Small machine shops that buy our milling equipment need to hold round work and cut flats, slots and holes at set angles.
Please design a horizontal and vertical indexing head, complete with a three-jaw chuck.

1. We expect to sell 600 a year. The works cost, chuck included, should stay under 1,500 euros.
2. It bolts to tables with 16 mm T-slots to ISO 299, 100 mm apart, with M14 bolts. It must mount with the spindle level or upright, and line up with the slots both ways.
3. With the spindle level, its axis must lie 150 ± 0.05 mm above the table, to match the tailstocks our customers own.
4. With the spindle upright, it may stand no more than 280 mm high, jaws included, because many of the mills have little headroom. Mass is to be under 75 kg.
5. It must grip round work from 5 to 170 mm and let a 55 mm bar pass right through. Customers use an 11 mm square chuck wrench, at up to 80 N m.
6. It needs quick stops for 2, 3, 4, 6, 8 and 12 equal divisions, repeating within one minute of arc. Moving from stop to stop takes no tool. Changing the number of divisions may take a hand key.
7. Any other angle is set by hand and readable to 15 seconds of arc. The work must not turn the drive back. The user must also be able to turn the work through a light cut of 60 N m. Changing between quick stops and free setting takes no tool.
8. For heavy cuts the spindle locks by hand, with no more than 150 N. It must hold a cutting force of 2,000 N acting 50 mm from the axis.
9. The user must be able to true the chuck to 0.02 mm run-out.
10. It works among chips and coolant, is oiled by hand, and must allow end play in the spindle to be taken up.

The designer's answer:

The heavy cut sets the loads. 2,000 N at 50 mm is 100 N m on the spindle, and the same force at the jaw tips tries to tip it in its bearings. Nothing is power driven, so speeds are trivial. Headroom is the hard limit: chuck, lock, dividing gear and bearings share 280 mm.

**Two ways up**

A tilting head in a cradle would serve both positions. But its joint would carry 2,000 N at about 125 mm from the pivot, or 250 N m, and the user would have to square it up after every tilt. I choose one rigid body with two machined faces: a foot 150 mm below the axis, and a back square to it. Each has a 16 mm groove, and two keys move from one to the other. The foot has side slots starting 95 mm from the centre line, for the neighbouring T-slots, and a third in line with the keys. On its back, the head is held by two lugs in the same T-slot as the keys. All bolt slots are 18 mm wide.

With the spindle upright, the back keeps the handwheel's rim 27 mm above the table. A back 25 mm thinner would leave 2 mm, where fingers could be crushed, and a loose riser would be one more piece to line up. The thicker back adds 4 kg, and its lugs take bolts about 100 mm long.

The body is grey iron, sand cast. At 600 a year a pattern pays, and iron is a good bearing for the spindle. Casting asks for 1 degree of draft, 4 mm fillets on most joins and 3 mm of stock on machined faces.

**A short spindle**

Taper roller bearings for 100 and 150 mm shafts are about 32 and 48 mm wide. Plain journals here need only 14 and 11 mm. The head as laid out is 278 mm from back face to jaw tips; rollers would add 55 mm and break the limit, and they cost more. So the spindle runs in honed iron bores of 96 and 146 mm with 0.01 mm play.

The bearing centres are 57.5 mm apart. With the cut at the jaw tips, 149.5 mm ahead of the front one, that bearing takes 2,000 × 207 / 57.5 = 7.2 kN. Over 146 × 11 mm that is 4.5 MPa, modest for oiled iron at hand speed. With the brake on, its shoes also push the spindle sideways with about 15 kN, and 9.7 kN of that falls on the front bearing. At worst it then carries 16.9 kN, or 10.5 MPa, which iron bears easily while the spindle stands still. The flange bears on the body's front face and the dividing plate on a web at the rear. A 2 mm shim between plate and spindle is ground to leave 0.01 mm of end float, and ground again after wear.

The spindle is 42CrMo4, forged, turned and induction hardened, with journals, brake cone and seats ground in one holding. Its bore is 63 mm.

**Quick stops**

The six required divisions all go into 24. Six accurate hardened plates would cost too much, so I use one plate with 24 ground notches and laser-cut masks, six of which cover the unwanted ones. Masks change from behind, so an upright head would have to be unbolted for each change. A seventh mask therefore has all 24 slots: upright, it serves all six divisions, picked out on the degree ring. The mask's rim stands 0.4 mm proud of the plate, so the plunger rides past closed notches. Its slots are 0.5 mm wider on each side, so only the hard plate locates.

The plunger's tip tapers 10 degrees a side and seats on both flanks. Its 58.5 mm sleeve is lapped to 0.005 mm play. A lever turns a 17-tooth pinion on the plunger's rack. Drawn back 8 mm, the plunger clears the mask by 0.6 mm. Pushing the lever's shaft in 5 mm latches it there. The spring then pushes about 110 N, so the hand needs 110 × 8.5 / 60 = 16 N.

**Any other angle**

A single-start worm on 90 teeth gives 4 degrees a turn. With 40 teeth a turn would be 9 degrees, and lines every 2 minutes would need 270 marks, 1 mm apart on a 90 mm collar. With 90 there are 120 marks, 2.4 mm apart, and a 12-part vernier reads 10 seconds.

At module 1.5 and a 25 mm worm, the lead angle is atan(4.71 / 78.5) = 3.4 degrees. Friction above 0.06 keeps the work from driving back. In the 60 N m cut the worm's thrust is 60 / 0.0675 = 890 N, and at friction 0.13 the grip needs about 44 N plus bearing friction. The worm is nitrided steel and the wheel aluminium bronze, with teeth that wrap round the worm.

A worm that locks would also block the quick stops, so it must swing out. I run it 4 mm off centre in a sleeve. A quarter turn moves it 4 mm outward and 4 mm sideways, leaving 0.5 mm between worm and wheel at the closest place. A hinged cradle would do this too, but needs more joints in the thrust path. A screw with a cross bar locks the sleeve without a tool.

**Holding the heavy cut**

If the worm held the spindle, 100 N m would put 1.5 kN on its teeth, and the 0.05 mm backlash would let the work rock by 2.5 minutes. So a brake ties the spindle to the body. An M10 screw draws two iron shoes onto a cone on the spindle. The cone grows toward the rear, so braking also pulls the flange against the body. The shoes meet it at about 30 degrees to their line of travel, which multiplies the force yet lets the spring free them. Their bore lies 4 mm off the screw, so they cannot spin.

With 150 N at 100 mm, the screw gets 15 N m. At friction 0.15 that gives about 6.8 kN of pull and 8.9 kN on each shoe. The torque is 2 × 0.15 × 8,900 × 0.0655 = 175 N m. A 66 mm lever would give 116 N m, and only about 93 N m at 120 N. For upright work the lever's hub is set one step of 15 degrees further toward tight, so that the loosened knob stands 34 mm above the table instead of 16 mm.

**Chuck**

Three 12-tooth pinions with 11 mm sockets drive an 81-tooth scroll of 9 mm pitch. The top jaws reverse for large work. The chuck's recess has 0.1 mm of radial room on the spindle's nose, and three radial screws true it before its M10 bolts are tightened. I estimate 25 kN of total grip at 80 N m, still to be tested. Scroll and master jaws are nitrided, which distorts them little before grinding.

Bought parts are the worm's thrust bearing and nuts, O-rings, oilers, ball knob, dowels, standard screws, and the handwheel's key and washer. Three M8 lifting eyes come in the box.

**Assembly**

The plunger's sleeve and the far brake shoe go in first, because the spindle would bar the shoe's way. Then come the spindle with its worm wheel, shim and notched plate, followed by the rest of the brake and the plunger with its lever. The worm goes in inside its sleeve, already swung out. Dials and handwheel, mask and rear plate follow, then the chuck, built separately, and the keys.

**Check against the brief**

1. Cost: not costed, so the 1,500 euros are not shown to be kept; prices for all pieces at 600 a year must be added up before release. Iron bearings, a cast body and one notched plate with cheap masks serve it.
2. Mounting: met, with 16 mm keys and 18 mm slots both ways, but upright the room for a hand at the handwheel is to be tried.
3. Centre height: 150 mm by design; the tolerance is to be measured on each body.
4. Height and mass: met, with 35 + 125 + 76 + 42 = 278 mm against 280 and 68 kg against 75, the mass to be confirmed by weighing the first head. That is too heavy to lift by hand, so there are threads for M8 lifting eyes, each good for 140 kg in a straight pull. With the spindle level, one eye goes on top of the body. Upright, the centre of gravity is near the top of the body and eyes there could let the head topple, so three go in the chuck's face.
5. Grip: met for size, 3.5 to 90 mm, and to 198 mm with jaws reversed. The bore is 63 mm and the sockets 11 mm square. Strength at 80 N m is to be tested.
6. Divisions: met, all six. Changing them with only a hand key: met with the spindle level. Upright it is met with the 24-slot mask, which needs no key: its stops are 360 / 24 = 15 degrees apart, and 180, 120, 90, 60, 45 and 30 degrees are all multiples of that. Moving from stop to stop: met without a tool, as the lever draws the plunger and the chuck is turned by hand. Repeat: to be tested. Plunger and journal play come to about 45 seconds, before any error in the notches.
7. Free setting: met for reading, 10 seconds, and for the tool-free change. Holding against back-driving and effort in the cut are to be tested.
8. Lock: to be tested. 175 N m is an estimate at the full 150 N; 120 N would give about 140 N m. Oil on the cone matters too, and work that slips in a heavy cut is dangerous. So the torque must be measured with the cone oiled, and if it falls short of 100 N m, the lever must grow.
9. Run-out: to be tested; the screws give 0.1 mm each way.
10. Chips, oil and end play: four nipples and an oil cup are filled by hand, the rear recess is shut to a 0.15 mm gap, the brake has O-rings, and the shim takes up end play. Sealing is to be tested.

Some weak spots remain. With the spindle upright, there are 27 mm under the handwheel's rim: a hand on the grip must be tried there, and if its knuckles touch, the wheel must hang past the table's end. The brake lever can be turned on past loose until it meets the lug, whichever way its hub is set. Upright, its knob is then only 4 mm above the table and could pinch fingers, so the user must stop as soon as the spindle is free. That is no cure: the lever needs a stop that ends its travel higher, which isn't in the model yet. The 24-slot mask must go in before the head is bolted down upright, and with it the user can stop at a wrong notch. The lifting eyes don't take a sideways pull, so two people must tip the head over from foot to back. Radial wear of the journals cannot be adjusted out, and 0.005 mm more play would use up the 15 seconds that the quick stops have left. This stays open until a wear test shows whether the bores need replaceable bushes. Free angles must be approached from one side because of backlash.

design.py (build123d, millimetres) builds the pieces and their assembly, and ends with product, the parts list, where each made piece names the folder of its shop programs. Its other words: bodies: what moves as one, the first standing still; joins: how the copies of a body hold; joints: a tree, each at 0 in the pose drawn; stops: copies that meet at the end of a range; couples: gears, screws, belts and cables; followers: pushed along until they touch; springs: their two ends; order: each copy with the way it comes from, and how far; show: about six seconds of the product at work; stands: false if it is held, hung or bolted down; mounted: what a wall, door or bench holds; carries: the load of its use; yearly: how many are made in a year; spec: the ratings, loads, sizes and flows of such a product; turn: leaves its place by turning; aside: pushed off its place meanwhile. Part 1 of 2:

FILE: design.py
"""Horizontal and vertical indexing head: 90:1 worm, 24-notch master plate, brake and three-jaw scroll chuck."""
from functools import cache
from math import acos, atan2, cos, degrees, hypot, pi, radians, sin, sqrt, tan

from build123d import *


PLAY, SLIP, GRIP, EDGE = 0.04, 0.1, 0.03, 0.5  # running fit, slip fit, press fit, edge break
CLOSE = 0.01  # the play of a face that is ground to suit its measured mate
THIRDS = (0, 120, 240)
COARSE = {4: 0.7, 5: 0.8, 6: 1, 8: 1.25, 10: 1.5, 12: 1.75}
CLEAR = {4: 4.5, 5: 5.5, 6: 6.6, 8: 9, 10: 11, 12: 12.5}
SUNK = {5: 10, 6: 11, 8: 14, 10: 17}
SINK_D = 13.6  # countersink for ISO 10642 M6
TICK_W, TICK_VEE, TICK_SHORT, TICK_LONG = 0.15, 60, 3, 4.5
TICK_DEEP = TICK_W / 2 / tan(radians(TICK_VEE / 2))


def polar(r, angle, aside=0):
    a = radians(angle)
    return r * cos(a) - aside * sin(a), r * sin(a) + aside * cos(a)


def up(z):
    return Pos(0, 0, z)


def circle_of(d, count, start=0):
    return [polar(d / 2, start + 360 * k / count) for k in range(count)]


def radial(angle, aside, z):
    """A frame whose z axis lies across the piece's, at that angle and so far beside it."""
    return Rot(0, 0, angle) * Pos(0, aside, z) * Rot(0, 90, 0)


def steps(z, *lands, bore=False, edge=EDGE):
    """The outline (r, z) of a shaft or bore from z upward, edges broken. A land is (d, end) or a cone (d, d, end)."""
    air = 1000 if bore else 0
    corners, outline = [Vector(air, z)], []
    for *d, end in lands:
        corners += [p for p in (Vector(d[0] / 2, z), Vector(d[-1] / 2, end)) if p != corners[-1]]
        z = end
    corners.append(Vector(air, z))
    for a, b, c in zip(corners, corners[1:], corners[2:]):
        u, v = (b - a).normalized(), (c - b).normalized()
        outline += [b - u * edge, b + v * edge] if u.cross(v).Z * (-1 if bore else 1) > 0.9 else [b]
    return [(round(p.X, 4), round(p.Y, 4)) for p in outline]


# Body: z runs forward along the spindle axis to the chuck, y is up.
CENTRE_H, FRONT, SEAT, BORE = 150, 99, 125, 63
BACK = -35  # the face it lies on with the spindle upright, 27 behind the handwheel's rim to spare the fingers
BARREL_D, BROW_Z, PARTING, DRAFT, STOCK, BLEND = 222, 93, 20, 1, 3, 4
FOOT_W, FOOT_H, FOOT_Z, PEDESTAL_W, PEDESTAL_Z = 222, 17, (13, 160), 148, (4, 88)
DIP_X, DIP_W, DIP_H, DIP_Z = 60, 62, 7, 135
RIB_X, RIB_W, RIB_H, RIB_Z = 62, 16, 60, 134
VAULT_W, VAULT_H, VAULT_Z = 96, 16, 48
PAD_W, PAD_TOP, PAD_Z, LUG_Z, LUG_X, LUG_TIP, LUG_ROOT = 72, 130, 23.5, 21, 153, 22, (88, 56)
SLOT_W, NUT_SEAT, SEAT_H, LUG_SLOT = 18, (36, 12, 3.2), 12.5, 133  # for M14 or M16 table bolts
FOOT_SLOTS = [((95, 97), (130, 97)), ((-95, 97), (-130, 97)), ((0, 142), (0, 180))]  # round end, open end
KEY_W, KEY_H, KEY_L, KEY_GRIP, KEY_Z = 16, 10, 24, 3.5, (28, 112)  # for a T-slot 16 to ISO 299
BACK_KEY_X, KEY_THREAD = 103, 13  # the keys are moved to the back face for work with the spindle upright
JOURNAL_D, TAIL_D, WEB, RECESS_D = 146, 96, (29, 43), 164
BODY_BORE = steps(BACK, (RECESS_D, WEB[0]), (TAIL_D, WEB[1]), (JOURNAL_D, FRONT), bore=True)
OILER_D, OIL_WAY, OILER_X, OILER_R, SPOT_FACE, SPOT_BOSS = 6, 5, 104, (30, 108), 10, 40
OIL_DEPTHS = (12, 38, 62, 38)  # to the sleeve, the worm wheel, the tail journal and the front journal
FRONT_OIL_A, FRONT_OIL_Z, OIL_RING_R, OIL_RING_W, OIL_RING_DEEP = 160, 92, 84, 4, 1  # the front oil way also fills a groove in the thrust face
VERNIER_W, VERNIER_L, VERNIER_T, VERNIER_SHIFT, VERNIER_HOLES = 32, 18, 4, 3, [(-10, 12), (10, 12)]
VERNIER_SEAT = (VERNIER_W + 12, 2 * VERNIER_L + 2, 5.5)
EYE, EYE_SPOT, EYE_AT = (8, 14), 22, radial(90, 0, 81) * up(108.5)  # lifting eye M8, for the head with its spindle level

# Worm drive: z runs along the worm from the middle of the wheel.
MODULE, TEETH, WORM_D, FLANK, BACKLASH = 1.5, 90, 25, 20, 0.05
LEAD, WORM_Y, WORM_Z, WORM_L = pi * MODULE, (MODULE * TEETH + WORM_D) / 2, 52, 36
ECCENTRIC, SLEEVE_D, SHAFT_D, HUB_BORE, WORM_ROOM = 4, 44, 20, 16, (39, -22)
HOUSING_D, HOUSING_X, LOCK_X, LOCK_BOSS = (56, 68), 145, 124, (22, 37)
SLEEVE_X, RING_X, DIAL_X, HUB_X, RIM_X, DISH_X, WHEEL_X = 46, 168, 178, 192, 208, 216, 224
SLEEVE_HEAD, SPIGOT_D, DIAL_D, HUB_D, HANDWHEEL_D, DISH_D, CRANK_R = 70, 50, 90, 60, 120, (72, 86), 51
RACE_D, RACE_H, NUT_H = 35, 10, 6  # thrust bearing 51104, nuts KM4
STOP_D, STOP_L, STOP_FLAT, STOP_DROP = 6, (10, 6), 12, 15
STOP_W, STOP_SPOT, STOP_BOSS = STOP_D + 0.3, STOP_FLAT + sum(STOP_L), 14
KEEPER, KEEPER_X, KEEPER_DROP, KEEPER_SPOT = (8, 40), 136, 20.5, 22  # a pin across a groove of the sleeve takes the worm's outward thrust
KEEPER_GROOVE = (2 * KEEPER_DROP - KEEPER[0] - 0.4, KEEPER_X - (KEEPER[0] + CLOSE) / 2 - CLOSE, KEEPER_X + KEEPER[0] / 2 + 0.3)
DRIVE_KEY, KEY_X, KEYSEAT, KEYWAY = (5, 18), 204, 3, 2.3  # DIN 6885
WHEEL_D, WHEEL_W, WHEEL_SEAT, WHEEL_PCD, THROAT_R = 139, 14, 98, 114, WORM_D / 2 - MODULE
WHEEL, WHEEL_BORE = steps(-WHEEL_W / 2, (WHEEL_D, WHEEL_W / 2)), steps(-WHEEL_W / 2, (WHEEL_SEAT, WHEEL_W / 2), bore=True)
WORM = steps(-WORM_L / 2, (WORM_D + 2 * MODULE, SLEEVE_X), (SHAFT_D - PLAY, DIAL_X - 1), (SHAFT_D - PLAY, SHAFT_D, DIAL_X + 1),
             (SHAFT_D, HUB_X), (HUB_BORE - 0.02, DISH_X - 0.5))
WORM_NECKS = [(SHAFT_D, WORM_L / 2, SLEEVE_X - 6), (18.6, DIAL_X - 1, DIAL_X + 1)]
SLEEVE = steps(SLEEVE_X, (SLEEVE_D - PLAY, HOUSING_X), (SLEEVE_HEAD, RING_X))
HANDWHEEL = steps(DIAL_X + 1, (HUB_D - SLIP, RIM_X), (HANDWHEEL_D, WHEEL_X), edge=2)
HANDWHEEL_BORE = steps(DIAL_X + 1, (36, HUB_X), (HUB_BORE, DISH_X), (*DISH_D, WHEEL_X), bore=True)
RING_W, DIAL_W = DIAL_X - RING_X, RIM_X - DIAL_X - 0.3
RING, RING_BORE = steps(0, (DIAL_D, RING_W), edge=0.3), steps(0, (SPIGOT_D, RING_W), bore=True)
DIAL, DIAL_BORE = steps(0, (DIAL_D, DIAL_W), edge=0.3), steps(0, (HUB_D, DIAL_W), bore=True)
DIAL_TICKS = [(3 * k, TICK_SHORT if k % 5 else TICK_LONG) for k in range(120)]  # 2 minutes each
RING_TICKS = [(135 + 3 * k * 11 / 12, TICK_SHORT if k % 3 else TICK_LONG) for k in range(13)]  # reads 10 seconds
THUMB_AXIS, DIAL_LOCK = radial(-90, 0, RING_W / 2), radial(0, 0, DIAL_W / 2)
GRIP_PIN, THUMB_L, T_SCREW_L = 50, 22, 18
HANDLE, HANDLE_HOLES = steps(0.3, (17, 64), edge=1), [(13.5, GRIP_PIN - 0.2), (8.2, -1)]
PEG = steps(-9, (6, 0), (12, 26), edge=0.8)
THUMB_SCREW = steps(0, (3.5, 3), (3.5, 5, 3.75), (5, THUMB_L), (9, 33))
T_SCREW, T_BAR = steps(0, (6, 3), (6, 8, 4), (8, T_SCREW_L), (14, 40), edge=0.8), (4, 45, 31)

# Spindle and direct indexing
DRUM_Z, DRUM_R, DRUM_TAPER, BRAKE_Z = (WORM_Z + WHEEL_W / 2, 88), 65.5, 15, 73.5
FLANGE_D, SCALE_D, SCALE_W = 212, 214, 12
SCALE_SEAT, NOSE_D, NOSE_H = 205, 120, 15
TAIL_Z, TAIL_END, WHEEL_FIT = WEB[0] - 5, WEB[1] + 0.5, WHEEL_SEAT + 2 * CLOSE
SHIM_D, SHIM_T = (BORE + 0.5, TAIL_D - 1), 2  # ground at fitting for 0.01 of end float, and again to take up wear
DRUM_BEVEL, CREST_Z = 132, DRUM_Z[0] + 3  # the brake cone's rear edge clears the worm


def drum(z):
    """The diameter of the brake cone; it grows rearward, so that the shoes draw the flange onto the body."""
    return 2 * (DRUM_R + (BRAKE_Z - z) * tan(radians(DRUM_TAPER)))


SPINDLE = steps(TAIL_Z, (TAIL_D - CLOSE, TAIL_END), (TAIL_D - CLOSE, WHEEL_FIT, TAIL_END + 2.5), (WHEEL_FIT, DRUM_Z[0]),
                (DRUM_BEVEL, drum(CREST_Z), CREST_Z), (drum(CREST_Z), drum(DRUM_Z[1]), DRUM_Z[1]), (JOURNAL_D - CLOSE, FRONT),
                (SCALE_SEAT + 3 * GRIP, FRONT + SCALE_W + 0.5), (FLANGE_D, SEAT), (NOSE_D - 0.2, SEAT + NOSE_H))
SPINDLE_BORE = steps(TAIL_Z, (BORE, SEAT + NOSE_H), bore=True)
SCALE, SCALE_BORE = steps(0, (SCALE_D, SCALE_W), edge=0.3), steps(0, (SCALE_SEAT, SCALE_W), bore=True)
SCALE_TICKS = [(k, TICK_SHORT if k % 5 else TICK_LONG) for k in range(360)]
VERNIER_TICKS = [(SCALE_D / 2 * sin(radians(k * 11 / 6)), TICK_SHORT if k % 3 else TICK_LONG) for k in range(-3, 4)]  # reads 10 minutes
NOTCHES, MASK_SLOTS, PLATE_D, PLATE_Z, PLATE_HUB, MASK_T, COVER_T = 24, 12, 160, 15, (100, 9), 3, 9
PLATE_PCD, PLATE_GRIP, COVER_PCD, COVER_GRIP, STUD = 80, 5, 120, 3.5, (5, 10, polar(60, 60))
MASK_SET, MASK_D, MASK_BORE = (2, 3, 4, 6, 8, 12, 24), PLATE_D + 0.8, PLATE_HUB[0] + 0.2  # the rim stands proud of the plate's
DOWEL, PLATE_DOWEL, WHEEL_DOWEL = (6, 20), polar(PLATE_PCD / 2, 30), polar(WHEEL_PCD / 2, 30)
PLATE_FLOOR, PLATE_THREAD, JACK_HOLES = TAIL_Z - SHIM_T, 16, circle_of(PLATE_PCD, 2, 90)
PLATE = steps(PLATE_HUB[1], (PLATE_HUB[0] - 0.1, PLATE_Z), (PLATE_D, WEB[0] - CLOSE))
PLATE_BORE = steps(PLATE_HUB[1], (BORE, PLATE_FLOOR), (TAIL_D - CLOSE, WEB[0] - CLOSE), bore=True)
THRUST_PLATE = steps(0, (138, 2), (RECESS_D - 0.3, COVER_T))  # its rim shuts the recess against chips
THRUST_BORE = steps(0, (PLATE_HUB[0], COVER_T), bore=True)
PLUNGER_A, PLUNGER_Z, PLUNGER_BOSS = -45, 19.5, (38, 160)
PLUNGER_D, PLUNGER_L, STROKE = 18, 78, 8
TIP_R, TIP_W, TIP_TAPER, TIP_L, TIP_ROUND, NOTCH_R, NOTCH_ROUND = 73, 8, 10, 14, 4, 70, 3.2
GUIDE_D, GUIDE_R, CAP_THREAD, CAP_L, CAP_SLOT, CAP_VENT = 24, (85, 143.5), (27, 1.5), 16, (3, 2.5), 2
DRAWN, SPRING_HOLE, SPRING_R = TIP_R + STROKE, 9.5, (122, 162)
OVERDRAW = 0.8  # the plunger can be drawn so far past its latch before it meets the cover
GUIDE_GRIP, GUIDE_MOUTH, PLUNGER_PLAY = 0.02, 18.5, 0.005  # the sleeve is pressed to a shoulder, then lapped to its plunger
PLUNGER = steps(0, (PLUNGER_D - PLUNGER_PLAY, PLUNGER_L))
GUIDE, GUIDE_BORE = steps(GUIDE_R[0], (GUIDE_D + GUIDE_GRIP, GUIDE_R[1])), steps(GUIDE_R[0], (PLUNGER_D, GUIDE_R[1]), bore=True)
CAP = steps(-CAP_L, (CAP_THREAD[0], 0), (31, 8), edge=1)
CAP_HOLES = [(PLUNGER_D + 0.2, DRAWN + OVERDRAW + PLUNGER_L - PLUNGER_BOSS[1]), (SPRING_HOLE, SPRING_R[1] - PLUNGER_BOSS[1])]
PLUNGER_SPRING = {"wire": 1.4, "outer": 9, "active_coils": 22, "free_length": 67, "fitted_length": SPRING_R[1] - SPRING_R[0]}
RACK_MODULE, RACK_PINION, PINION_Z = 1, 17, (10, 26)
INDEX_R, INDEX_D, INDEX_BOSS, INDEX_END, LEVER_Z, LEVER_A = 124, 20, (38, 6, 68), 98, 90, 10
INDEX_OFF = PLUNGER_D / 2 + RACK_MODULE * (RACK_PINION / 2 - 1)
WINDOW_D, WINDOW_OFF = 20, INDEX_OFF - 1  # where the pinion reaches through the sleeve
INDEX_AT, INDEX_FLOOR = polar(INDEX_R, PLUNGER_A, INDEX_OFF), PINION_Z[0] - 0.5
RACK_GAPS = [INDEX_R - DRAWN + (k + 0.5) * pi * RACK_MODULE for k in range(-2, 6)]
LATCH_Z, LEVER_SEAT = 52, (12, 8)
# With the plunger drawn, the lever's shaft is pushed in: a notch beside its groove then takes the dog screw and holds the plunger out.
LATCH_W, LATCH_LIFT, DOG_R = 5.6, 5, 8.1
LATCH_GROOVE = (15.8, LATCH_Z - LATCH_LIFT - LATCH_W / 2, LATCH_Z - LATCH_LIFT + LATCH_W / 2)
RACK_PINION_D, HOB_NECK = RACK_MODULE * (RACK_PINION + 2), (14, PINION_Z[1], PINION_Z[1] + 12)
INDEX_SHAFT = steps(PINION_Z[0], (RACK_PINION_D, PINION_Z[1]), (RACK_PINION_D, INDEX_D - PLAY, HOB_NECK[2]), (INDEX_D - PLAY, INDEX_END))
INDEX_LEVER = steps(-13, (8, 0), (10.5, 62), edge=0.8)

# Brake: z runs along the clamp shaft from the point nearest the spindle.
BRAKE_A, BRAKE_OFF, BRAKE_BOSS, BRAKE_FLOOR, BRAKE_TURN, BRAKE_SLACK = 30, 73, (38, 94), -63, 40, 15.3
SHOE_D, SHOE_Z, CLAMP_D, CLAMP_THREAD, BUSH_END, COLLAR_END = 28, (30, 50), 10, -22, 95, 100
SHOE_AT = (0, 4)  # the shoes lie nearer the spindle than their screw: they can't spin, and meet the cone at 30 degrees, too steep to stick
SHOE_TRAVEL, SHOE_FLOAT = (COARSE[CLAMP_D] * a / 360 for a in (BRAKE_TURN / 2, BRAKE_TURN / 2 + BRAKE_SLACK))
SHOE_LIFT = SHOE_TRAVEL - 0.05  # the rest of the travel takes up the fits and stretches the shaft
BALL_D, BALL_CUT, HEX, HEX_L, ARM_RISE, ARM_TURN, ARM_SEAT, ARM_L = 28, 11, 10, 8, 20, -35, (11.5, 12.7), 86
ARM_STUD = (8, 12)  # the M8 stud's length in the hub and in the lever
SERRATIONS = 24  # the hub is set on the shaft's hexagon in steps of 15 degrees, once the brake is snug
SHOE = steps(SHOE_Z[0], (SHOE_D - 2 * CLOSE, SHOE_Z[1]))
SHOE_SPRING = {"wire": 1.8, "outer": 14, "active_coils": 15, "free_length": 92, "fitted_length": 2 * SHOE_Z[0]}
BUSH, BUSH_BORE, BUSH_GROOVE = steps(SHOE_Z[1], (SHOE_D - PLAY, BUSH_END)), 12.1, (24.7, 84, 86.8)
BUSH_MOUTH, SHAFT_GROOVE, BUSH_RING, SHAFT_RING = 14, (9.7, 74, 76.1), (24, 2), (9, 1.5)
CLAMP_SHAFT = steps(1 - SHOE_Z[1], (CLAMP_D, SHOE_Z[1] + 2), (CLAMP_D, 12, SHOE_Z[1] + 5), (12, BUSH_END), (18, COLLAR_END), (12, COLLAR_END + HEX_L), edge=0.8)
BRAKE_LEVER = steps(0, (11, 12, 50), (12, ARM_L), (5, ARM_L + 7), edge=0.3)

# Chuck: z runs forward from its back face; the jaws lie at 0, 120 and 240 degrees.
CHUCK_D, CHUCK_H, CHUCK_A, BOLT_PCD, BOLT_A, BOLT_SEAT, PINION_A = 210, 75, 67.5, 190.5, 40, 64.5, 60
POCKET_D, POCKET_Z, BOSS_D, BOSS_Z, LID_PCD = 166, 54, 92, 22, 79
CUP_D, CUP_L, CUP_AT, CENTRING_Z, CENTRING_STUD = 16, 20, (-73, 0), 8, (8, 24)
JAW_W, WAIST_W, RAIL_Z, JAW_FACE, MASTER_X, JAW_OPEN = 28, 20, (61, 68), 76, (33, 104), 25
JAW_STEPS, JAW_LAND, JAW_NOSE, JAW_HEEL, STEP_R = [(82, 22), (54, 32), (34, 42)], 6, 11, 6, 50
TENON_X, TENON_W, TONGUE_W, TONGUE_H, JAW_PITCH = 44, 12.7, 7.94, 3, 44.4  # nominal tongue and groove of ISO 3442-1
JAW_SCREWS = [(TENON_X - JAW_PITCH / 2, 40), (TENON_X + JAW_PITCH / 2, 20)]  # place, length
JAW_THREAD = 11
SCROLL_PITCH, SCROLL_LAND, SCROLL_START, SCROLL_ARCS, SCROLL_Z, SCROLL_D = 9, 4.4, 48.5, 21, (41.5, 50), 165
BEVEL_MODULE, BEVEL_TEETH, CROWN_TEETH, BEVEL_FLANK, BEVEL_TIP, BEVEL_ROOT, BEVEL_PLAY = 2, 12, 81, 30, 1.6, 2.3, 0.2
CROWN_TIP, CROWN_ROUND = 1.8, 0.75
BEVEL_Z, BEVEL_R, CROWN_R = 30, BEVEL_MODULE * BEVEL_TEETH / 2, (63, BEVEL_MODULE * CROWN_TEETH / 2)
PINION_D, PILOT_D, PILOT_R, PINION_END, SQUARE, SQUARE_DEEP, PIN_R, PIN_SEAT = 28, 12, 38, 104, 11, 13, 94, (10, 6)
PIN_GROOVE, BEVEL_NECK = (24, PIN_R - 2.35, PIN_R + 2.35), (19, CROWN_R[1], CROWN_R[1] + 3)


def cone(height, r):
    """A height of the bevel teeth at their large end, as it is at radius r of the chuck."""
    return height * r / CROWN_R[1]


CROWN_ROOT = BEVEL_R + pi * BEVEL_MODULE / 4 / tan(radians(BEVEL_FLANK))
CHUCK, CHUCK_BORE = steps(0, (CHUCK_D, CHUCK_H)), steps(0, (POCKET_D, BOSS_Z), (BORE, CHUCK_H), bore=True)
SCROLL = [*((r, BEVEL_Z + cone(BEVEL_R - CROWN_TIP, r)) for r in (CROWN_R[0] - 1, SCROLL_D / 2)), (SCROLL_D / 2, POCKET_Z - 0.05)]
SCROLL_BORE = [SCROLL[0], (CROWN_R[0] - 1, SCROLL_Z[0]), *((BOSS_D / 2, z) for z in (SCROLL_Z[0], POCKET_Z - 0.05))]
PINION = steps(PILOT_R, (PILOT_D - PLAY, CROWN_R[0]), (*(2 * cone(BEVEL_R + BEVEL_TIP, r) for r in CROWN_R), CROWN_R[1]),
               (2 * (BEVEL_R + BEVEL_TIP), PINION_D - PLAY, BEVEL_NECK[2]), (PINION_D - PLAY, PINION_END))
PIN_THREAD, PIN_SLOT = 9, (1.5, 2)
PIN = steps(-11.8, (4.5, -PIN_THREAD), (4.5, 6, 0.75 - PIN_THREAD), (6, 0), (9, 5))
PINS, PINION_AXES = circle_of(2 * PIN_R, 3, PINION_A), [radial(PINION_A + a, 0, BEVEL_Z) for a in THIRDS]
CENTRING_AXES = [radial(a, 0, CENTRING_Z) for a in THIRDS]
CHUCK_EYES = circle_of(96, 3, PINION_A)  # lifting eyes for the head with its spindle upright
JAW_TOOTH = (SCROLL_Z[1] + 0.3, POCKET_Z + 0.2)
JAW_WAYS = [(JAW_W + 0.4, SCROLL_Z[1] - 0.3, RAIL_Z[0]), (WAIST_W, *RAIL_Z), (JAW_W + 0.4, RAIL_Z[1], CHUCK_H)]  # width, from, to
MASTER_BANDS = [(JAW_W, JAW_TOOTH[1], RAIL_Z[0] - CLOSE), (WAIST_W - PLAY, RAIL_Z[0] - CLOSE, RAIL_Z[1] + CLOSE),
                (JAW_W, RAIL_Z[1] + CLOSE, JAW_FACE), (TONGUE_W, JAW_FACE, JAW_FACE + TONGUE_H)]
LID = steps(0.2, (POCKET_D - 0.1, 35), (118, SCROLL_Z[0] - 0.05))
LID_BORE = steps(0.2, (NOSE_D, NOSE_H + 1), (BORE, BOSS_Z), (BOSS_D + 0.3, SCROLL_Z[0] - 0.05), bore=True)
LID_BAYS = [(CROWN_R[0] - 1, PINION_D + 3, 15.8), (BOSS_D / 2 - 8, PILOT_D + 3, 23)]  # from radius, width, floor

# Where the units stand
HEAD = Pos(0, SEAT, CENTRE_H + KEY_H / 2) * Rot(90, 0, 0)
FLIP = Rot(180, 0, 0)
WORM_AXIS, SLEEVE_AXIS = radial(0, WORM_Y, WORM_Z), radial(0, WORM_Y, WORM_Z + ECCENTRIC)
BRAKE_AXIS, PLUNGER_AXIS = radial(BRAKE_A, -BRAKE_OFF, BRAKE_Z), radial(PLUNGER_A, 0, PLUNGER_Z)
LOCK_AXIS = Pos(LOCK_X, WORM_Y, WORM_Z + ECCENTRIC) * Rot(-90, 0, 0)
STOP_AXIS = Pos(LOCK_X, WORM_Y - STOP_DROP, WORM_Z + ECCENTRIC)
LATCH_AXIS = Pos(*INDEX_AT) * radial(0, 0, LATCH_Z)
KEEPER_AT = Pos(KEEPER_X, WORM_Y - KEEPER_DROP, WORM_Z + ECCENTRIC - KEEPER_SPOT) * FLIP
OILERS = [Pos(OILER_X, WORM_Y, WORM_Z + ECCENTRIC + OILER_R[0]),
          *(radial(a, 0, z) * up(OILER_R[1]) for a, z in ((180, WORM_Z), (180, sum(WEB) / 2), (FRONT_OIL_A, FRONT_OIL_Z)))]
DOWELS = [Rot(0, 0, PLUNGER_A) * Pos(*PLATE_DOWEL, TAIL_Z), Pos(*WHEEL_DOWEL, DRUM_Z[0])]
BACK_KEYS = [Pos(side * BACK_KEY_X, 0, BACK + KEY_H / 2) * FLIP for side in (1, -1)]
KEYS = [Pos(0, KEY_H / 2 - CENTRE_H, z) * Rot(90, 0, 0) for z in KEY_Z]
NUT_SEATS = [Pos(x, SEAT_H + NUT_SEAT[1] / 2 - CENTRE_H, z) * Rot(0, degrees(atan2(to_x - x, to_z - z)), 0) * up(-16)
             for (x, z), (to_x, to_z) in FOOT_SLOTS]
VERNIER_AT = Location(Plane((VERNIER_T - SCALE_D / 2, 0, FRONT), (0, 1, 0), (-1, 0, 0)))
LEVER_AT = radial(LEVER_A - PLUNGER_A + 90, 0, LEVER_Z) * Pos(0, 0, LEVER_SEAT[1])
NOTCH_AT = radial(90 - PLUNGER_A, 0, LATCH_Z - LATCH_LIFT / 2) * up(LATCH_GROOVE[0] / 2)
ARM_AT = Rot(0, 90 - ARM_RISE, 0) * Pos(0, 0, ARM_SEAT[1])


def turned(outside, bore=None, mode=Mode.ADD, at=(0, 0)):
    with BuildSketch(Plane.XZ) as half:
        Polygon(*outside, *(bore or [(0, outside[0][1]), (0, outside[-1][1])])[::-1], align=None)
    revolve(Pos(*at) * half.sketch, Pos(*at).z_axis, mode=mode)


def groove(d, z0, z1, at=(0, 0)):
    turned([(d, z0), (d, z1)], [(d / 2, z0), (d / 2, z1)], Mode.SUBTRACT, at)


def rod(d, z0, z1, *places, mode=Mode.ADD):
    with Locations(*places or [(0, 0)]), Locations(up((z0 + z1) / 2)):
        Cylinder(d / 2, abs(z1 - z0), mode=mode)


def hole(d, z0, z1, *places):
    rod(d, z0, z1, *places, mode=Mode.SUBTRACT)


def tapped(d, depth, *mouths):
    """Blind threads, with two pitches of drilled hole under them."""
    hole(d, -depth, 0, *mouths)
    hole(round(d - COARSE[d], 1), -depth - 2 * COARSE[d], 0, *mouths)


def sunk(d, seat, z0, z1, *places):
    """Holes from z0 to z1 for cap screws, counterbored from z1 to the seat."""
    hole(CLEAR[d], z0, z1, *places)
    hole(SUNK[d], seat, z1, *places)


def relief(d, z, way=-1, pitch=None):
    """The groove in which a thread ends at the shoulder z."""
    pitch = pitch or COARSE[d]
    return (round(d - 1.4 * pitch, 1), *sorted((z, z + way * 2 * pitch)))


def engrave(d, top, ticks):
    for length in (TICK_SHORT, TICK_LONG):
        with BuildSketch(Plane.XY.offset(top)) as lines, Locations([Rot(0, 0, a) * Pos(d / 2, 0) for a, size in ticks if size == length]):
            Polygon((-TICK_DEEP, 0), (TICK_DEEP, -TICK_W), (TICK_DEEP, TICK_W), align=None)
        extrude(lines.sketch, -length, mode=Mode.SUBTRACT)


def tooth_gap(module, teeth, flank, tip, root, play):
    """One involute gap, on the x axis."""
    r = module * teeth / 2
    base = r * cos(radians(flank))
    involute = lambda at: tan(acos(base / at)) - acos(base / at)
    low, high = max(base, r - root + 0.15 * module), r + tip + 0.1
    side = [polar(at, degrees((pi * module / 2 + play) / 2 / r + involute(at) - involute(r))) for at in (low, (low + high) / 2, high)]
    with BuildSketch(mode=Mode.PRIVATE) as gap:
        with BuildLine():
            ThreePointArc(*side)
            Line(side[2], (high + module, 0))
            mirror(about=Plane.XZ)
            ThreePointArc(side[0], (r - root, 0), (side[0][0], -side[0][1]))
        make_face()
    return gap.sketch


def drafted(sketch, back, front):
    """A cast shape that draws both ways from the parting."""
    face = sketch.face()
    for z, start in ((front, face), (back, -face)):
        if z != PARTING:
            extrude(up(PARTING) * start, abs(z - PARTING), taper=DRAFT)


def blend(part, r=BLEND):
    fillet(part.edges(Select.NEW), r)


@cache
def body_casting():
    """The outside of the body as cast, with stock on the faces that are machined."""
    sole, r, slope = -CENTRE_H, BARREL_D / 2, tan(radians(DRAFT))
    standing = (Align.CENTER, Align.MIN)
    with BuildSketch() as pedestal, Locations((0, sole + 5)):
        Rectangle(PEDESTAL_W, CENTRE_H / 2, align=standing)
    with BuildSketch() as foot, Locations((0, sole - STOCK - 2)):
        RectangleRounded(FOOT_W, FOOT_H + STOCK + 2, BLEND, align=standing)
    with BuildPart() as pad:
        with BuildSketch(mode=Mode.PRIVATE) as outline:
            RectangleRounded(PAD_W, PAD_TOP, BLEND + 2, align=standing)
        drafted(outline.sketch, BACK - STOCK, PAD_Z)
        fillet(pad.faces().sort_by(Axis.Z)[-1].edges(), BLEND - 1)
    with BuildSketch() as lugs:
        half = [(LUG_X, LUG_TIP), LUG_ROOT, (-LUG_ROOT[0], LUG_ROOT[1]), (-LUG_X, LUG_TIP)]
        Polygon(*half, *[(-x, -y) for x, y in half], align=None)
        fillet(lugs.vertices(), 2 * BLEND)
    with BuildSketch() as boss, Locations(INDEX_AT):
        Circle(INDEX_BOSS[0] / 2)
    with BuildSketch() as web:
        SlotCenterPoint(0.9 * Vector(INDEX_AT), INDEX_AT, INDEX_BOSS[0] - 4)
    with BuildPart() as part:
        turned([(r - (PARTING - BACK + STOCK) * slope, BACK - STOCK), (r, PARTING), (r - (BROW_Z - PARTING) * slope, BROW_Z),
                (FLANGE_D / 2, FRONT + STOCK)])
        with Locations(SLEEVE_AXIS * Rot(0, 0, -90)):
            Cone(HOUSING_D[0] / 2, HOUSING_D[1] / 2, HOUSING_X + STOCK, align=(Align.CENTER, *standing))
        blend(part, BLEND + 2)
        rod(LOCK_BOSS[0], 0, LOCK_BOSS[1] + STOCK, LOCK_AXIS)
        blend(part)
        rod(BRAKE_BOSS[0], 0, BRAKE_BOSS[1] + STOCK, BRAKE_AXIS)
        blend(part)
        drafted(pedestal.sketch, *PEDESTAL_Z)
        blend(part)
        with BuildSketch(Plane.XY.offset(PEDESTAL_Z[1])), Locations((0, sole + FOOT_H)):
            RectangleRounded(VAULT_W, 2 * VAULT_H, 2 * BLEND)
        extrude(amount=VAULT_Z - PEDESTAL_Z[1], taper=2 * DRAFT, mode=Mode.SUBTRACT)
        add(pad.part)
        blend(part)
        for shape, span in ((lugs, (BACK - STOCK, LUG_Z)), (foot, FOOT_Z), (boss, INDEX_BOSS[1:])):
            drafted(shape.sketch, *span)
            blend(part)
        rod(PLUNGER_BOSS[0], 0, PLUNGER_BOSS[1] + STOCK, radial(PLUNGER_A, 0, PARTING))
        blend(part, BLEND - 1)
        drafted(web.sketch, INDEX_BOSS[1] + 1, INDEX_BOSS[2] - 1)
        with Locations(STOP_AXIS):
            Cone(STOP_BOSS / 2 + 1, STOP_BOSS / 2, STOP_SPOT + 2, align=(Align.CENTER, *standing))
        for side in (1, -1):
            for z, w, h in ((PEDESTAL_Z[1] - 2, RIB_W, RIB_H), (RIB_Z, RIB_W - 3, FOOT_H - 3)):
                with BuildSketch(Plane.XY.offset(z)), Locations((side * RIB_X, sole)):
                    RectangleRounded(w, h, BLEND, align=standing)
            loft()
            for z, w, h in ((DIP_Z, DIP_W - 6, FOOT_H - 1), (FOOT_Z[1], DIP_W, DIP_H)):
                with BuildSketch(Plane.XY.offset(z)), Locations((side * DIP_X, sole + h)):
                    RectangleRounded(w, 30, 3 * BLEND, align=standing)
            loft(mode=Mode.SUBTRACT)
    return part.part


def make_body():
    with BuildPart() as part:
        add(body_casting())
        split(bisect_by=Plane.XY.offset(BACK))
        split(bisect_by=Plane.XZ.offset(CENTRE_H), keep=Keep.BOTTOM)
        hole(BARREL_D, FRONT, FRONT + 2 * STOCK)
        turned(BODY_BORE, mode=Mode.SUBTRACT)
        # Foot and back: bolt slots, nut seats and key grooves
        with BuildSketch(Plane.XZ.offset(CENTRE_H)):
            for end, mouth in FOOT_SLOTS:
                SlotCenterPoint(mouth, end, SLOT_W)
        extrude(amount=-FOOT_H, mode=Mode.SUBTRACT)
        with BuildSketch(*map(Plane, NUT_SEATS)):
            RectangleRounded(*NUT_SEAT)
        extrude(amount=NUT_SEAT[0], mode=Mode.SUBTRACT)
        with Locations((0, -CENTRE_H)):
            Box(KEY_W, KEY_H, 2 * FOOT_Z[1], mode=Mode.SUBTRACT)
        with Locations(up(BACK)):
            Box(2 * LUG_X, KEY_W, KEY_H, mode=Mode.SUBTRACT)
        tapped(6, KEY_THREAD, *KEYS, *BACK_KEYS)
        with BuildSketch(Plane.XY.offset(BACK)):
            for side in (1, -1):
                SlotCenterPoint((side * LUG_X, 0), (side * LUG_SLOT, 0), SLOT_W)
        extrude(amount=LUG_Z - BACK, mode=Mode.SUBTRACT)
        # Worm housing
        hole(HOUSING_D[1] + 4, HOUSING_X, HOUSING_X + 2 * STOCK, SLEEVE_AXIS)
        hole(SLEEVE_D, SLEEVE_X - 6, HOUSING_X, SLEEVE_AXIS)
        hole(*WORM_ROOM, HOUSING_X, SLEEVE_AXIS)
        hole(2 * LOCK_BOSS[0], LOCK_BOSS[1], LOCK_BOSS[1] + 2 * STOCK, LOCK_AXIS)
        hole(8, 0, LOCK_BOSS[1], LOCK_AXIS)
        hole(STOP_D, STOP_FLAT - 5, STOP_SPOT, STOP_AXIS)
        hole(SPOT_FACE, 0, 10, STOP_AXIS * up(STOP_SPOT), KEEPER_AT, *OILERS)
        hole(KEEPER[0], -KEEPER[1] - 0.5, 0, KEEPER_AT)
        # Oil ways
        hole(OILER_D, -OILER_D, 0, *OILERS)
        for oiler, depth in zip(OILERS, OIL_DEPTHS):
            hole(OIL_WAY, -depth, 0, oiler)
        hole(OIL_RING_W - 1, FRONT_OIL_Z, FRONT, polar(OIL_RING_R, FRONT_OIL_A))
        turned(*[[(OIL_RING_R + side * OIL_RING_W / 2, z) for z in (FRONT - OIL_RING_DEEP, FRONT)] for side in (1, -1)], Mode.SUBTRACT)
        # Brake
        hole(SPOT_BOSS, BRAKE_BOSS[1], BRAKE_BOSS[1] + 2 * STOCK, BRAKE_AXIS)
        hole(SHOE_D, BRAKE_FLOOR, BRAKE_BOSS[1], BRAKE_AXIS * Pos(*SHOE_AT))
        # Plunger and its pinion shaft
        hole(SPOT_BOSS, PLUNGER_BOSS[1], PLUNGER_BOSS[1] + 40, PLUNGER_AXIS)
        hole(GUIDE_MOUTH, RECESS_D / 2 - 3, PLUNGER_BOSS[1], PLUNGER_AXIS)
        hole(GUIDE_D, GUIDE_R[0], PLUNGER_BOSS[1], PLUNGER_AXIS)
        hole(CAP_THREAD[0] - CAP_THREAD[1], PLUNGER_BOSS[1] - CAP_L - 6, PLUNGER_BOSS[1], PLUNGER_AXIS)
        hole(CAP_THREAD[0], PLUNGER_BOSS[1] - CAP_L - 3, PLUNGER_BOSS[1], PLUNGER_AXIS)
        hole(INDEX_D, INDEX_FLOOR, INDEX_BOSS[2], INDEX_AT)
        hole(8, 0, INDEX_BOSS[0] / 2, LATCH_AXIS)
        # Seat of the vernier
        with BuildSketch(Plane(VERNIER_AT)):
            RectangleRounded(*VERNIER_SEAT)
        extrude(amount=10, mode=Mode.SUBTRACT)
        tapped(4, 8, *[VERNIER_AT * Pos(*p) for p in VERNIER_HOLES])
        # Lifting eye
        hole(EYE_SPOT, 0, 10, EYE_AT)
        tapped(*EYE, EYE_AT)
    return part.part


def make_locating_key():
    with BuildPart() as part:
        with BuildSketch():
            Rectangle(KEY_W - 0.02, KEY_L)
        extrude(amount=KEY_H)
        sunk(6, KEY_GRIP, 0, KEY_H)
    return part.part


def make_spindle():
    with BuildPart() as part:
        turned(SPINDLE, SPINDLE_BORE)
        hole(10, FRONT, SEAT, *circle_of(BOLT_PCD, 3, CHUCK_A + BOLT_A))
        tapped(8, PLATE_THREAD, *[Pos(*p, TAIL_Z) * FLIP for p in circle_of(PLATE_PCD, 6, PLUNGER_A)])
        tapped(6, 11, *[Pos(*p, DRUM_Z[0]) * FLIP for p in circle_of(WHEEL_PCD, 6)])
        hole(DOWEL[0] - 2 * CLOSE, 0, DOWEL[1] / 2, *DOWELS)
        hole(DOWEL[0] - 0.2, 0, DOWEL[1] / 2 + 1, *DOWELS)
    return part.part


def make_degree_ring():
    with BuildPart() as part:
        turned(SCALE, SCALE_BORE)
        engrave(SCALE_D, SCALE_W, SCALE_TICKS)
    return part.part


def make_spindle_vernier():
    with BuildPart() as part:
        Box(VERNIER_W, VERNIER_L, VERNIER_T, align=(Align.CENTER, Align.MIN, Align.MIN))
        with BuildSketch(), Locations(VERNIER_HOLES):
            SlotCenterToCenter(VERNIER_SHIFT, CLEAR[4])  # set to zero with the plunger home
        extrude(amount=VERNIER_T, mode=Mode.SUBTRACT)
        for x, length in VERNIER_TICKS:
            with BuildSketch(Plane.XZ), Locations((x, VERNIER_T)):
                Polygon((0, -TICK_DEEP), (TICK_W, TICK_DEEP), (-TICK_W, TICK_DEEP), align=None)
            extrude(amount=-length, mode=Mode.SUBTRACT)
    return part.part


def wheel_flank(side, h, z):
    """The point of the wheel that the worm's flank touches, h outside the pitch line and z beside the middle plane."""
    r, rise, lean, reach = MODULE * TEETH / 2, LEAD / (2 * pi), tan(radians(FLANK)), WORM_D / 2 - h
    at = hypot(reach, z)
    along = side * (LEAD / 4 + BACKLASH / 2 + (WORM_D / 2 - at) * lean) + rise * atan2(z, reach)
    contact = -h / (side * lean * reach / at + rise * z / at ** 2)
    return polar(r + h, degrees((along - contact) / r), contact)


def wheel_gap(z):
    """A section of the gap that wraps round the worm."""
    root, top = WORM_D / 2 - sqrt((WORM_D / 2) ** 2 - z ** 2) - 1.4 * MODULE, 1.5 * MODULE
    left, right = ([wheel_flank(side, h, z) for h in (root, (root + top) / 2, top)] for side in (1, -1))
    with BuildSketch(Plane.XY.offset(z), mode=Mode.PRIVATE) as gap:
        with BuildLine():
            ThreePointArc(*right)
            Line(right[2], left[2])
            ThreePointArc(*left[::-1])
            Line(left[0], right[0])
        make_face()
    return gap.sketch


def make_worm_wheel():
    gap = loft([wheel_gap(k * (WHEEL_W + 1) / 6) for k in range(-3, 4)])
    with BuildPart() as part:
        turned(WHEEL, WHEEL_BORE)
        Torus(WORM_Y, THROAT_R, mode=Mode.SUBTRACT)
        with PolarLocations(0, TEETH, 90):
            add(gap, mode=Mode.SUBTRACT)
        hole(DOWEL[0], -WHEEL_W, WHEEL_W, WHEEL_DOWEL)
        sunk(6, 0, WHEEL_W / 2, -WHEEL_W / 2, *circle_of(WHEEL_PCD, 6))
    return part.part


def notch(wider=0):
    """A notch of the master plate or of a mask, with the plunger's taper."""
    flank = [(r, TIP_W / 2 + wider + (r - TIP_R) * tan(radians(TIP_TAPER))) for r in (NOTCH_R, PLATE_D / 2 + 7)]
    with BuildSketch(mode=Mode.PRIVATE) as cut:
        Polygon(*[(x, -y) for x, y in flank], *flank[::-1], align=None)
        fillet(cut.vertices().group_by(Axis.X)[0], NOTCH_ROUND)
    return cut.sketch


def make_master_plate():
    with BuildPart() as part:
        turned(PLATE, PLATE_BORE)
        with BuildSketch(), PolarLocations(0, NOTCHES):
            add(notch())
        extrude(amount=WEB[0], mode=Mode.SUBTRACT)
        sunk(8, PLATE_FLOOR - PLATE_GRIP, PLATE_FLOOR, PLATE_HUB[1], *circle_of(PLATE_PCD, 6))
        hole(DOWEL[0], PLATE_HUB[1], PLATE_FLOOR, PLATE_DOWEL)
        hole(8, PLATE_HUB[1], PLATE_FLOOR, *JACK_HOLES)
        hole(5, PLATE_Z, WEB[0], *circle_of(COVER_PCD, 3))
        hole(STUD[0] + 0.2, PLATE_Z, WEB[0], STUD[2])
    return part.part


def make_end_float_shim():
    with BuildPart() as part:
        add(make_ring(*SHIM_D, SHIM_T))
        hole(CLEAR[8], 0, SHIM_T, *circle_of(PLATE_PCD, 6))
        hole(CLEAR[DOWEL[0]], 0, SHIM_T, PLATE_DOWEL)
    return part.part


def make_mask(slots=MASK_SLOTS):
    with BuildPart() as part:
        with BuildSketch():
            Circle(MASK_D / 2)
            with PolarLocations(0, slots):
                add(notch(0.5), mode=Mode.SUBTRACT)
        extrude(amount=MASK_T)
        hole(MASK_BORE, 0, MASK_T)
        hole(CLEAR[5], 0, MASK_T, *circle_of(COVER_PCD, 3))
        hole(STUD[0] - GRIP, 0, MASK_T, STUD[2])
    return part.part


def make_thrust_plate():
    with BuildPart() as part:
        turned(THRUST_PLATE, THRUST_BORE)
        sunk(5, COVER_GRIP, 0, COVER_T, *circle_of(COVER_PCD, 3))
    return part.part


def plunger_cheeks():
    """What is milled from both sides of the plunger's tip."""
    flank = [(TIP_W / 2 + z * tan(radians(TIP_TAPER)), z) for z in (-8, TIP_L)]
    with BuildSketch(mode=Mode.PRIVATE) as cheeks:
        Polygon(flank[0], (PLUNGER_D, -8), (PLUNGER_D, TIP_L), flank[1], align=None)
        fillet(cheeks.vertices().sort_by_distance(flank[1])[0], TIP_ROUND)
        mirror(about=Plane.YZ)
    return cheeks.sketch


def make_plunger():
    pitch_line = PLUNGER_D / 2 - RACK_MODULE
    side = [(pitch_line + h, pi * RACK_MODULE / 4 + BACKLASH / 2 + h * tan(radians(FLANK))) for h in (-1.25 * RACK_MODULE, 1.25 * RACK_MODULE)]
    with BuildPart() as part:
        turned(PLUNGER)
        with BuildSketch(Plane.YZ):
            add(plunger_cheeks())
            with Locations([(0, z) for z in RACK_GAPS]):
                Polygon(*[(y, -z) for y, z in side], *side[::-1], align=None)
        extrude(amount=PLUNGER_D, both=True, mode=Mode.SUBTRACT)
        hole(SPRING_HOLE, SPRING_R[0] - DRAWN, PLUNGER_L)
    return part.part


def make_plunger_sleeve():
    with BuildPart() as part:
        turned(GUIDE, GUIDE_BORE)
        hole(WINDOW_D, -GUIDE_D, GUIDE_D, radial(0, WINDOW_OFF, INDEX_R))
    return part.part


def make_plunger_cover():
    with BuildPart() as part:
        turned(CAP)
        groove(*relief(CAP_THREAD[0], 0, pitch=CAP_THREAD[1]))
        for d, z in CAP_HOLES:
            hole(d, -CAP_L, z)
        hole(CAP_VENT, 0, CAP[-1][1])
        with Locations(up(CAP[-1][1])):
            Box(40, CAP_SLOT[0], 2 * CAP_SLOT[1], mode=Mode.SUBTRACT)
    return part.part


def make_index_shaft():
    with BuildPart() as part:
        turned(INDEX_SHAFT)
        groove(*LATCH_GROOVE)
        with BuildSketch(Plane(NOTCH_AT)):
            SlotCenterToCenter(LATCH_LIFT, LATCH_W)
        extrude(amount=INDEX_D / 2, mode=Mode.SUBTRACT)
        groove(*HOB_NECK)
        with BuildSketch(), PolarLocations(0, RACK_PINION):
            add(tooth_gap(RACK_MODULE, RACK_PINION, FLANK, RACK_MODULE, 1.25 * RACK_MODULE, BACKLASH))
        extrude(amount=PINION_Z[1], mode=Mode.SUBTRACT)
        hole(LEVER_SEAT[0], 0, 5, LEVER_AT)
        hole(8, -INDEX_D, 0, LEVER_AT)
    return part.part


def make_index_lever():
    with BuildPart() as part:
        turned(INDEX_LEVER)
        groove(*relief(8, 0))
    return part.part


def make_spring(size):
    with BuildPart() as part:
        rod(size["outer"], 0, size["fitted_length"])
        hole(size["outer"] - 2 * size["wire"], 0, size["fitted_length"])
    return part.part


def shoe_cone(side):
    """Where the spindle's cone lies on a shoe when the brake is set."""
    return up(side * SHOE_LIFT) * BRAKE_AXIS.inverse() * up(BRAKE_Z)


def shoe(side, bore):
    """A brake shoe, hollowed to the spindle's cone; side 1 lies toward the lever."""
    with BuildPart() as part:
        turned([(r, side * z) for r, z in SHOE][::side], at=SHOE_AT)
        hole(bore, 0, side * SHOE_Z[1])
        with Locations(shoe_cone(side)):
            Cone(drum(BRAKE_Z - SHOE_D) / 2, drum(BRAKE_Z + SHOE_D) / 2, 2 * SHOE_D, mode=Mode.SUBTRACT)
    return part.part


def make_brake_shoe():
    return shoe(1, CLAMP_D + 0.5)


def make_threaded_shoe():
    return shoe(-1, CLAMP_D)


def make_brake_bushing():
    with BuildPart() as part:
        turned(BUSH, at=SHOE_AT)
        groove(*BUSH_GROOVE, SHOE_AT)
        with Locations(up(BUSH_END)):
            CounterSinkHole(BUSH_BORE / 2, BUSH_MOUTH / 2, counter_sink_angle=90)  # leads the O-ring in and clears the collar's corner
    return part.part


def make_clamp_shaft():
    with BuildPart() as part:
        turned(CLAMP_SHAFT)
        groove(*SHAFT_GROOVE)
        with BuildSketch(Plane.XY.offset(COLLAR_END)):
            Circle(HEX)
            RegularPolygon(HEX / 2 - PLAY, 6, major_radius=False, mode=Mode.SUBTRACT)
        extrude(amount=HEX_L, mode=Mode.SUBTRACT)
        tapped(6, 13, up(COLLAR_END + HEX_L))
    return part.part


def serration():
    """The corners of a socket that takes the hexagon in any of its points."""
    step = 180 / SERRATIONS
    return [polar(HEX / 2 / cos(radians(30 - k % 2 * step)), k * step) for k in range(2 * SERRATIONS)]


def make_brake_hub():
    with BuildPart() as part:
        Sphere(BALL_D / 2, rotation=(0, 0, 180))
        Box(2 * BALL_D, 2 * BALL_D, 2 * BALL_CUT, mode=Mode.INTERSECT)
        with Locations(up(BALL_CUT)):
            CounterSinkHole(CLEAR[6] / 2, SINK_D / 2, counter_sink_angle=90)
        hole(HEX + 0.3, -BALL_CUT, HEX_L + 1 - BALL_CUT)
        with BuildSketch(Plane.XY.offset(-BALL_CUT)):
            Polygon(*serration(), align=None)
        extrude(amount=HEX_L + 0.3, mode=Mode.SUBTRACT)
        hole(ARM_SEAT[0], 0, 5, ARM_AT)
        hole(8, -ARM_SEAT[1], 0, ARM_AT)
    return part.part


def make_brake_lever():
    with BuildPart() as part:
        turned(BRAKE_LEVER)
        tapped(8, ARM_STUD[1] + 2, FLIP)
        groove(*relief(5, ARM_L, 1))
    return part.part


def make_worm_shaft():
    side = [(WORM_D / 2 + h, LEAD / 4 + h * tan(radians(FLANK))) for h in (-1.25 * MODULE, 1.25 * MODULE)]
    with BuildSketch(Plane.XZ) as section:
        Polygon(*[(r, -z) for r, z in side], *side[::-1], align=None)
    one_turn = sweep(section.sketch, Helix(LEAD, LEAD, WORM_D / 2), is_frenet=True)
    with BuildPart() as part:
        turned(WORM)
        for neck in WORM_NECKS:
            groove(*neck)
        for k in range(-5, 5):
            add(up((k - 0.25) * LEAD) * one_turn, mode=Mode.SUBTRACT)
        with BuildSketch(Plane.YZ.offset(HUB_BORE / 2 - KEYSEAT)), Locations((0, KEY_X)):
            SlotOverall(DRIVE_KEY[1], DRIVE_KEY[0], rotation=90)
        extrude(amount=KEYSEAT, mode=Mode.SUBTRACT)
        tapped(6, 12, up(WORM[-1][1]))
    return part.part


def make_eccentric_sleeve():
    with BuildPart() as part:
        turned(SLEEVE)
        groove(*KEEPER_GROOVE)
        rod(SPIGOT_D - SLIP, RING_X, DIAL_X - 0.5, (ECCENTRIC, 0))
        hole(SHAFT_D, SLEEVE_X, DIAL_X, (ECCENTRIC, 0))
        hole(RACE_D + 0.2, DIAL_X - RACE_H, DIAL_X, (ECCENTRIC, 0))
        with Locations((-STOP_FLAT, 0, LOCK_X)):
            Box(SLEEVE_D, SLEEVE_D, STOP_W, align=(Align.MAX, Align.CENTER, Align.CENTER), mode=Mode.SUBTRACT)
        hole(OIL_WAY, 0, SLEEVE_D, radial(180, 0, OILER_X))
    return part.part


def make_vernier_ring():
    with BuildPart() as part:
        turned(RING, RING_BORE)
        engrave(DIAL_D, RING_W, RING_TICKS)
        hole(5, 0, DIAL_D, THUMB_AXIS)
    return part.part


def make_graduated_collar():
    with BuildPart() as part:
        turned(DIAL, DIAL_BORE)
        engrave(DIAL_D, DIAL_W, DIAL_TICKS)
        hole(6, 0, DIAL_D, DIAL_LOCK)
    return part.part


def make_handwheel():
    with BuildPart() as part:
        turned(HANDWHEEL, HANDWHEEL_BORE)
        with Locations(up(HUB_X)):
            Box(HUB_BORE / 2 + KEYWAY, DRIVE_KEY[0], DISH_X - HUB_X, align=(Align.MIN, Align.CENTER, Align.MIN), mode=Mode.SUBTRACT)
        hole(6, RIM_X, WHEEL_X, *circle_of(2 * CRANK_R, 2, 90))
    return part.part


def make_grip():
    with BuildPart() as part:
        turned(HANDLE)
        for d, z in HANDLE_HOLES:
            hole(d, z, HANDLE[-1][1])
    return part.part


def make_peg():
    with BuildPart() as part:
        turned(PEG)
        groove(*relief(6, 0))
    return part.part


def make_thumb_screw():
    with BuildPart() as part:
        turned(THUMB_SCREW)
        groove(*relief(5, THUMB_L))
    return part.part


def make_t_screw():
    with BuildPart() as part:
        turned(T_SCREW)
        groove(*relief(8, T_SCREW_L))
        hole(T_BAR[0] - GRIP, -10, 10, radial(0, 0, T_BAR[2]))
    return part.part


def make_chuck_body():
    with BuildPart() as part:
        turned(CHUCK, CHUCK_BORE)
        turned(*[[(d / 2, BOSS_Z), (d / 2, POCKET_Z)] for d in (POCKET_D, BOSS_D - CLOSE)], Mode.SUBTRACT)
        for width, z0, z1 in JAW_WAYS:
            with Locations(up(z0)), PolarLocations(0, 3):
                Box(CHUCK_D, width, z1 - z0, align=(Align.MIN, Align.CENTER, Align.MIN), mode=Mode.SUBTRACT)
        hole(PINION_D, CROWN_R[0], CHUCK_D, *PINION_AXES)
        hole(PILOT_D, PILOT_R - 2, CROWN_R[0], *PINION_AXES)
        hole(PILOT_D - 0.3, PILOT_R - 3, CROWN_R[0], *PINION_AXES)
        hole(10, CROWN_R[0], CHUCK_D, *CENTRING_AXES)
        hole(6, 0, BEVEL_Z, *PINS)
        hole(PIN_SEAT[0], 0, PIN_SEAT[1], *PINS)
        sunk(10, BOLT_SEAT, 0, CHUCK_H, *circle_of(BOLT_PCD, 3, BOLT_A))
        tapped(6, 12, *[Pos(*p, BOSS_Z) * FLIP for p in circle_of(LID_PCD, 3)])
        hole(CUP_D, CHUCK_H - CUP_L, CHUCK_H, CUP_AT)
        hole(CUP_D - 4, POCKET_Z, CHUCK_H, CUP_AT)
        tapped(*EYE, *[(*p, CHUCK_H) for p in CHUCK_EYES])
    return part.part


def lid_bay(start, width):
    with BuildSketch(mode=Mode.PRIVATE) as bay, Locations((start, 0)):
        RectangleRounded(36, width, 5.5, align=(Align.MIN, Align.CENTER))
    return bay.sketch


def make_chuck_cover():
    with BuildPart() as part:
        turned(LID, LID_BORE)
        for start, width, floor in LID_BAYS:
            with BuildSketch(Plane.XY.offset(floor)), PolarLocations(0, 3, PINION_A):
                add(lid_bay(start, width))
            extrude(amount=CHUCK_H, mode=Mode.SUBTRACT)
        hole(CENTRING_STUD[0] + 0.3, 0, CHUCK_D, *CENTRING_AXES)
        with Locations([Pos(*p, NOSE_H + 1) * FLIP for p in circle_of(LID_PCD, 3)]):
            CounterSinkHole(CLEAR[6] / 2, SINK_D / 2, counter_sink_angle=90)
    return part.part


def spiral(angle, out=0):
    """A point of the scroll's land, an involute, so far outside its middle line."""
    return polar(SCROLL_START + SCROLL_PITCH * angle / 360 + out, angle, SCROLL_PITCH / (2 * pi))


def scroll_land():
    half, end = SCROLL_LAND / 2, 60 * SCROLL_ARCS
    with BuildSketch(mode=Mode.PRIVATE) as land:
        with BuildLine():
            for a in range(0, end, 60):
                for out in (half, -half):
                    ThreePointArc(spiral(a, out), spiral(a + 30, out), spiral(a + 60, out))
            ThreePointArc(spiral(0, -half), spiral(-2), spiral(0, half))
            ThreePointArc(spiral(end, -half), spiral(end + 1), spiral(end, half))
        make_face()
    return land.sketch


def crown_gap(r):
    """The section of a tooth gap of the scroll at radius r."""
    deep = cone(CROWN_ROOT - BEVEL_R + CROWN_TIP + 0.4, r)
    half = deep * tan(radians(BEVEL_FLANK))
    with BuildSketch(Plane.YZ, mode=Mode.PRIVATE) as gap:
        Polygon((0, 0), (-half, -deep), (half, -deep), align=None)
        fillet(gap.vertices().sort_by(Axis.Y)[-1], CROWN_ROUND)
    return Pos(r, 0, BEVEL_Z + cone(CROWN_ROOT, r)) * gap.sketch

def make_scroll():
    gap = loft([crown_gap(r) for r in (CROWN_R[0] - 3, CROWN_R[1] + 3)])
    with BuildPart() as part:
        turned(SCROLL, SCROLL_BORE)
        with BuildSketch(Plane.XY.offset(SCROLL_Z[1])):
            Circle(POCKET_D / 2)
            add(scroll_land(), mode=Mode.SUBTRACT)
        extrude(amount=POCKET_Z, mode=Mode.SUBTRACT)
        with PolarLocations(0, CROWN_TEETH):
            add(gap, mode=Mode.SUBTRACT)
    return part.part


def bevel_gap(r):
    """The section of a pinion's tooth gap at radius r of the chuck."""
    large = up(CROWN_R[1]) * tooth_gap(BEVEL_MODULE, BEVEL_TEETH, BEVEL_FLANK, BEVEL_TIP, BEVEL_ROOT, BEVEL_PLAY)
    return scale(large, cone(1, r), about=(0, 0, 0))
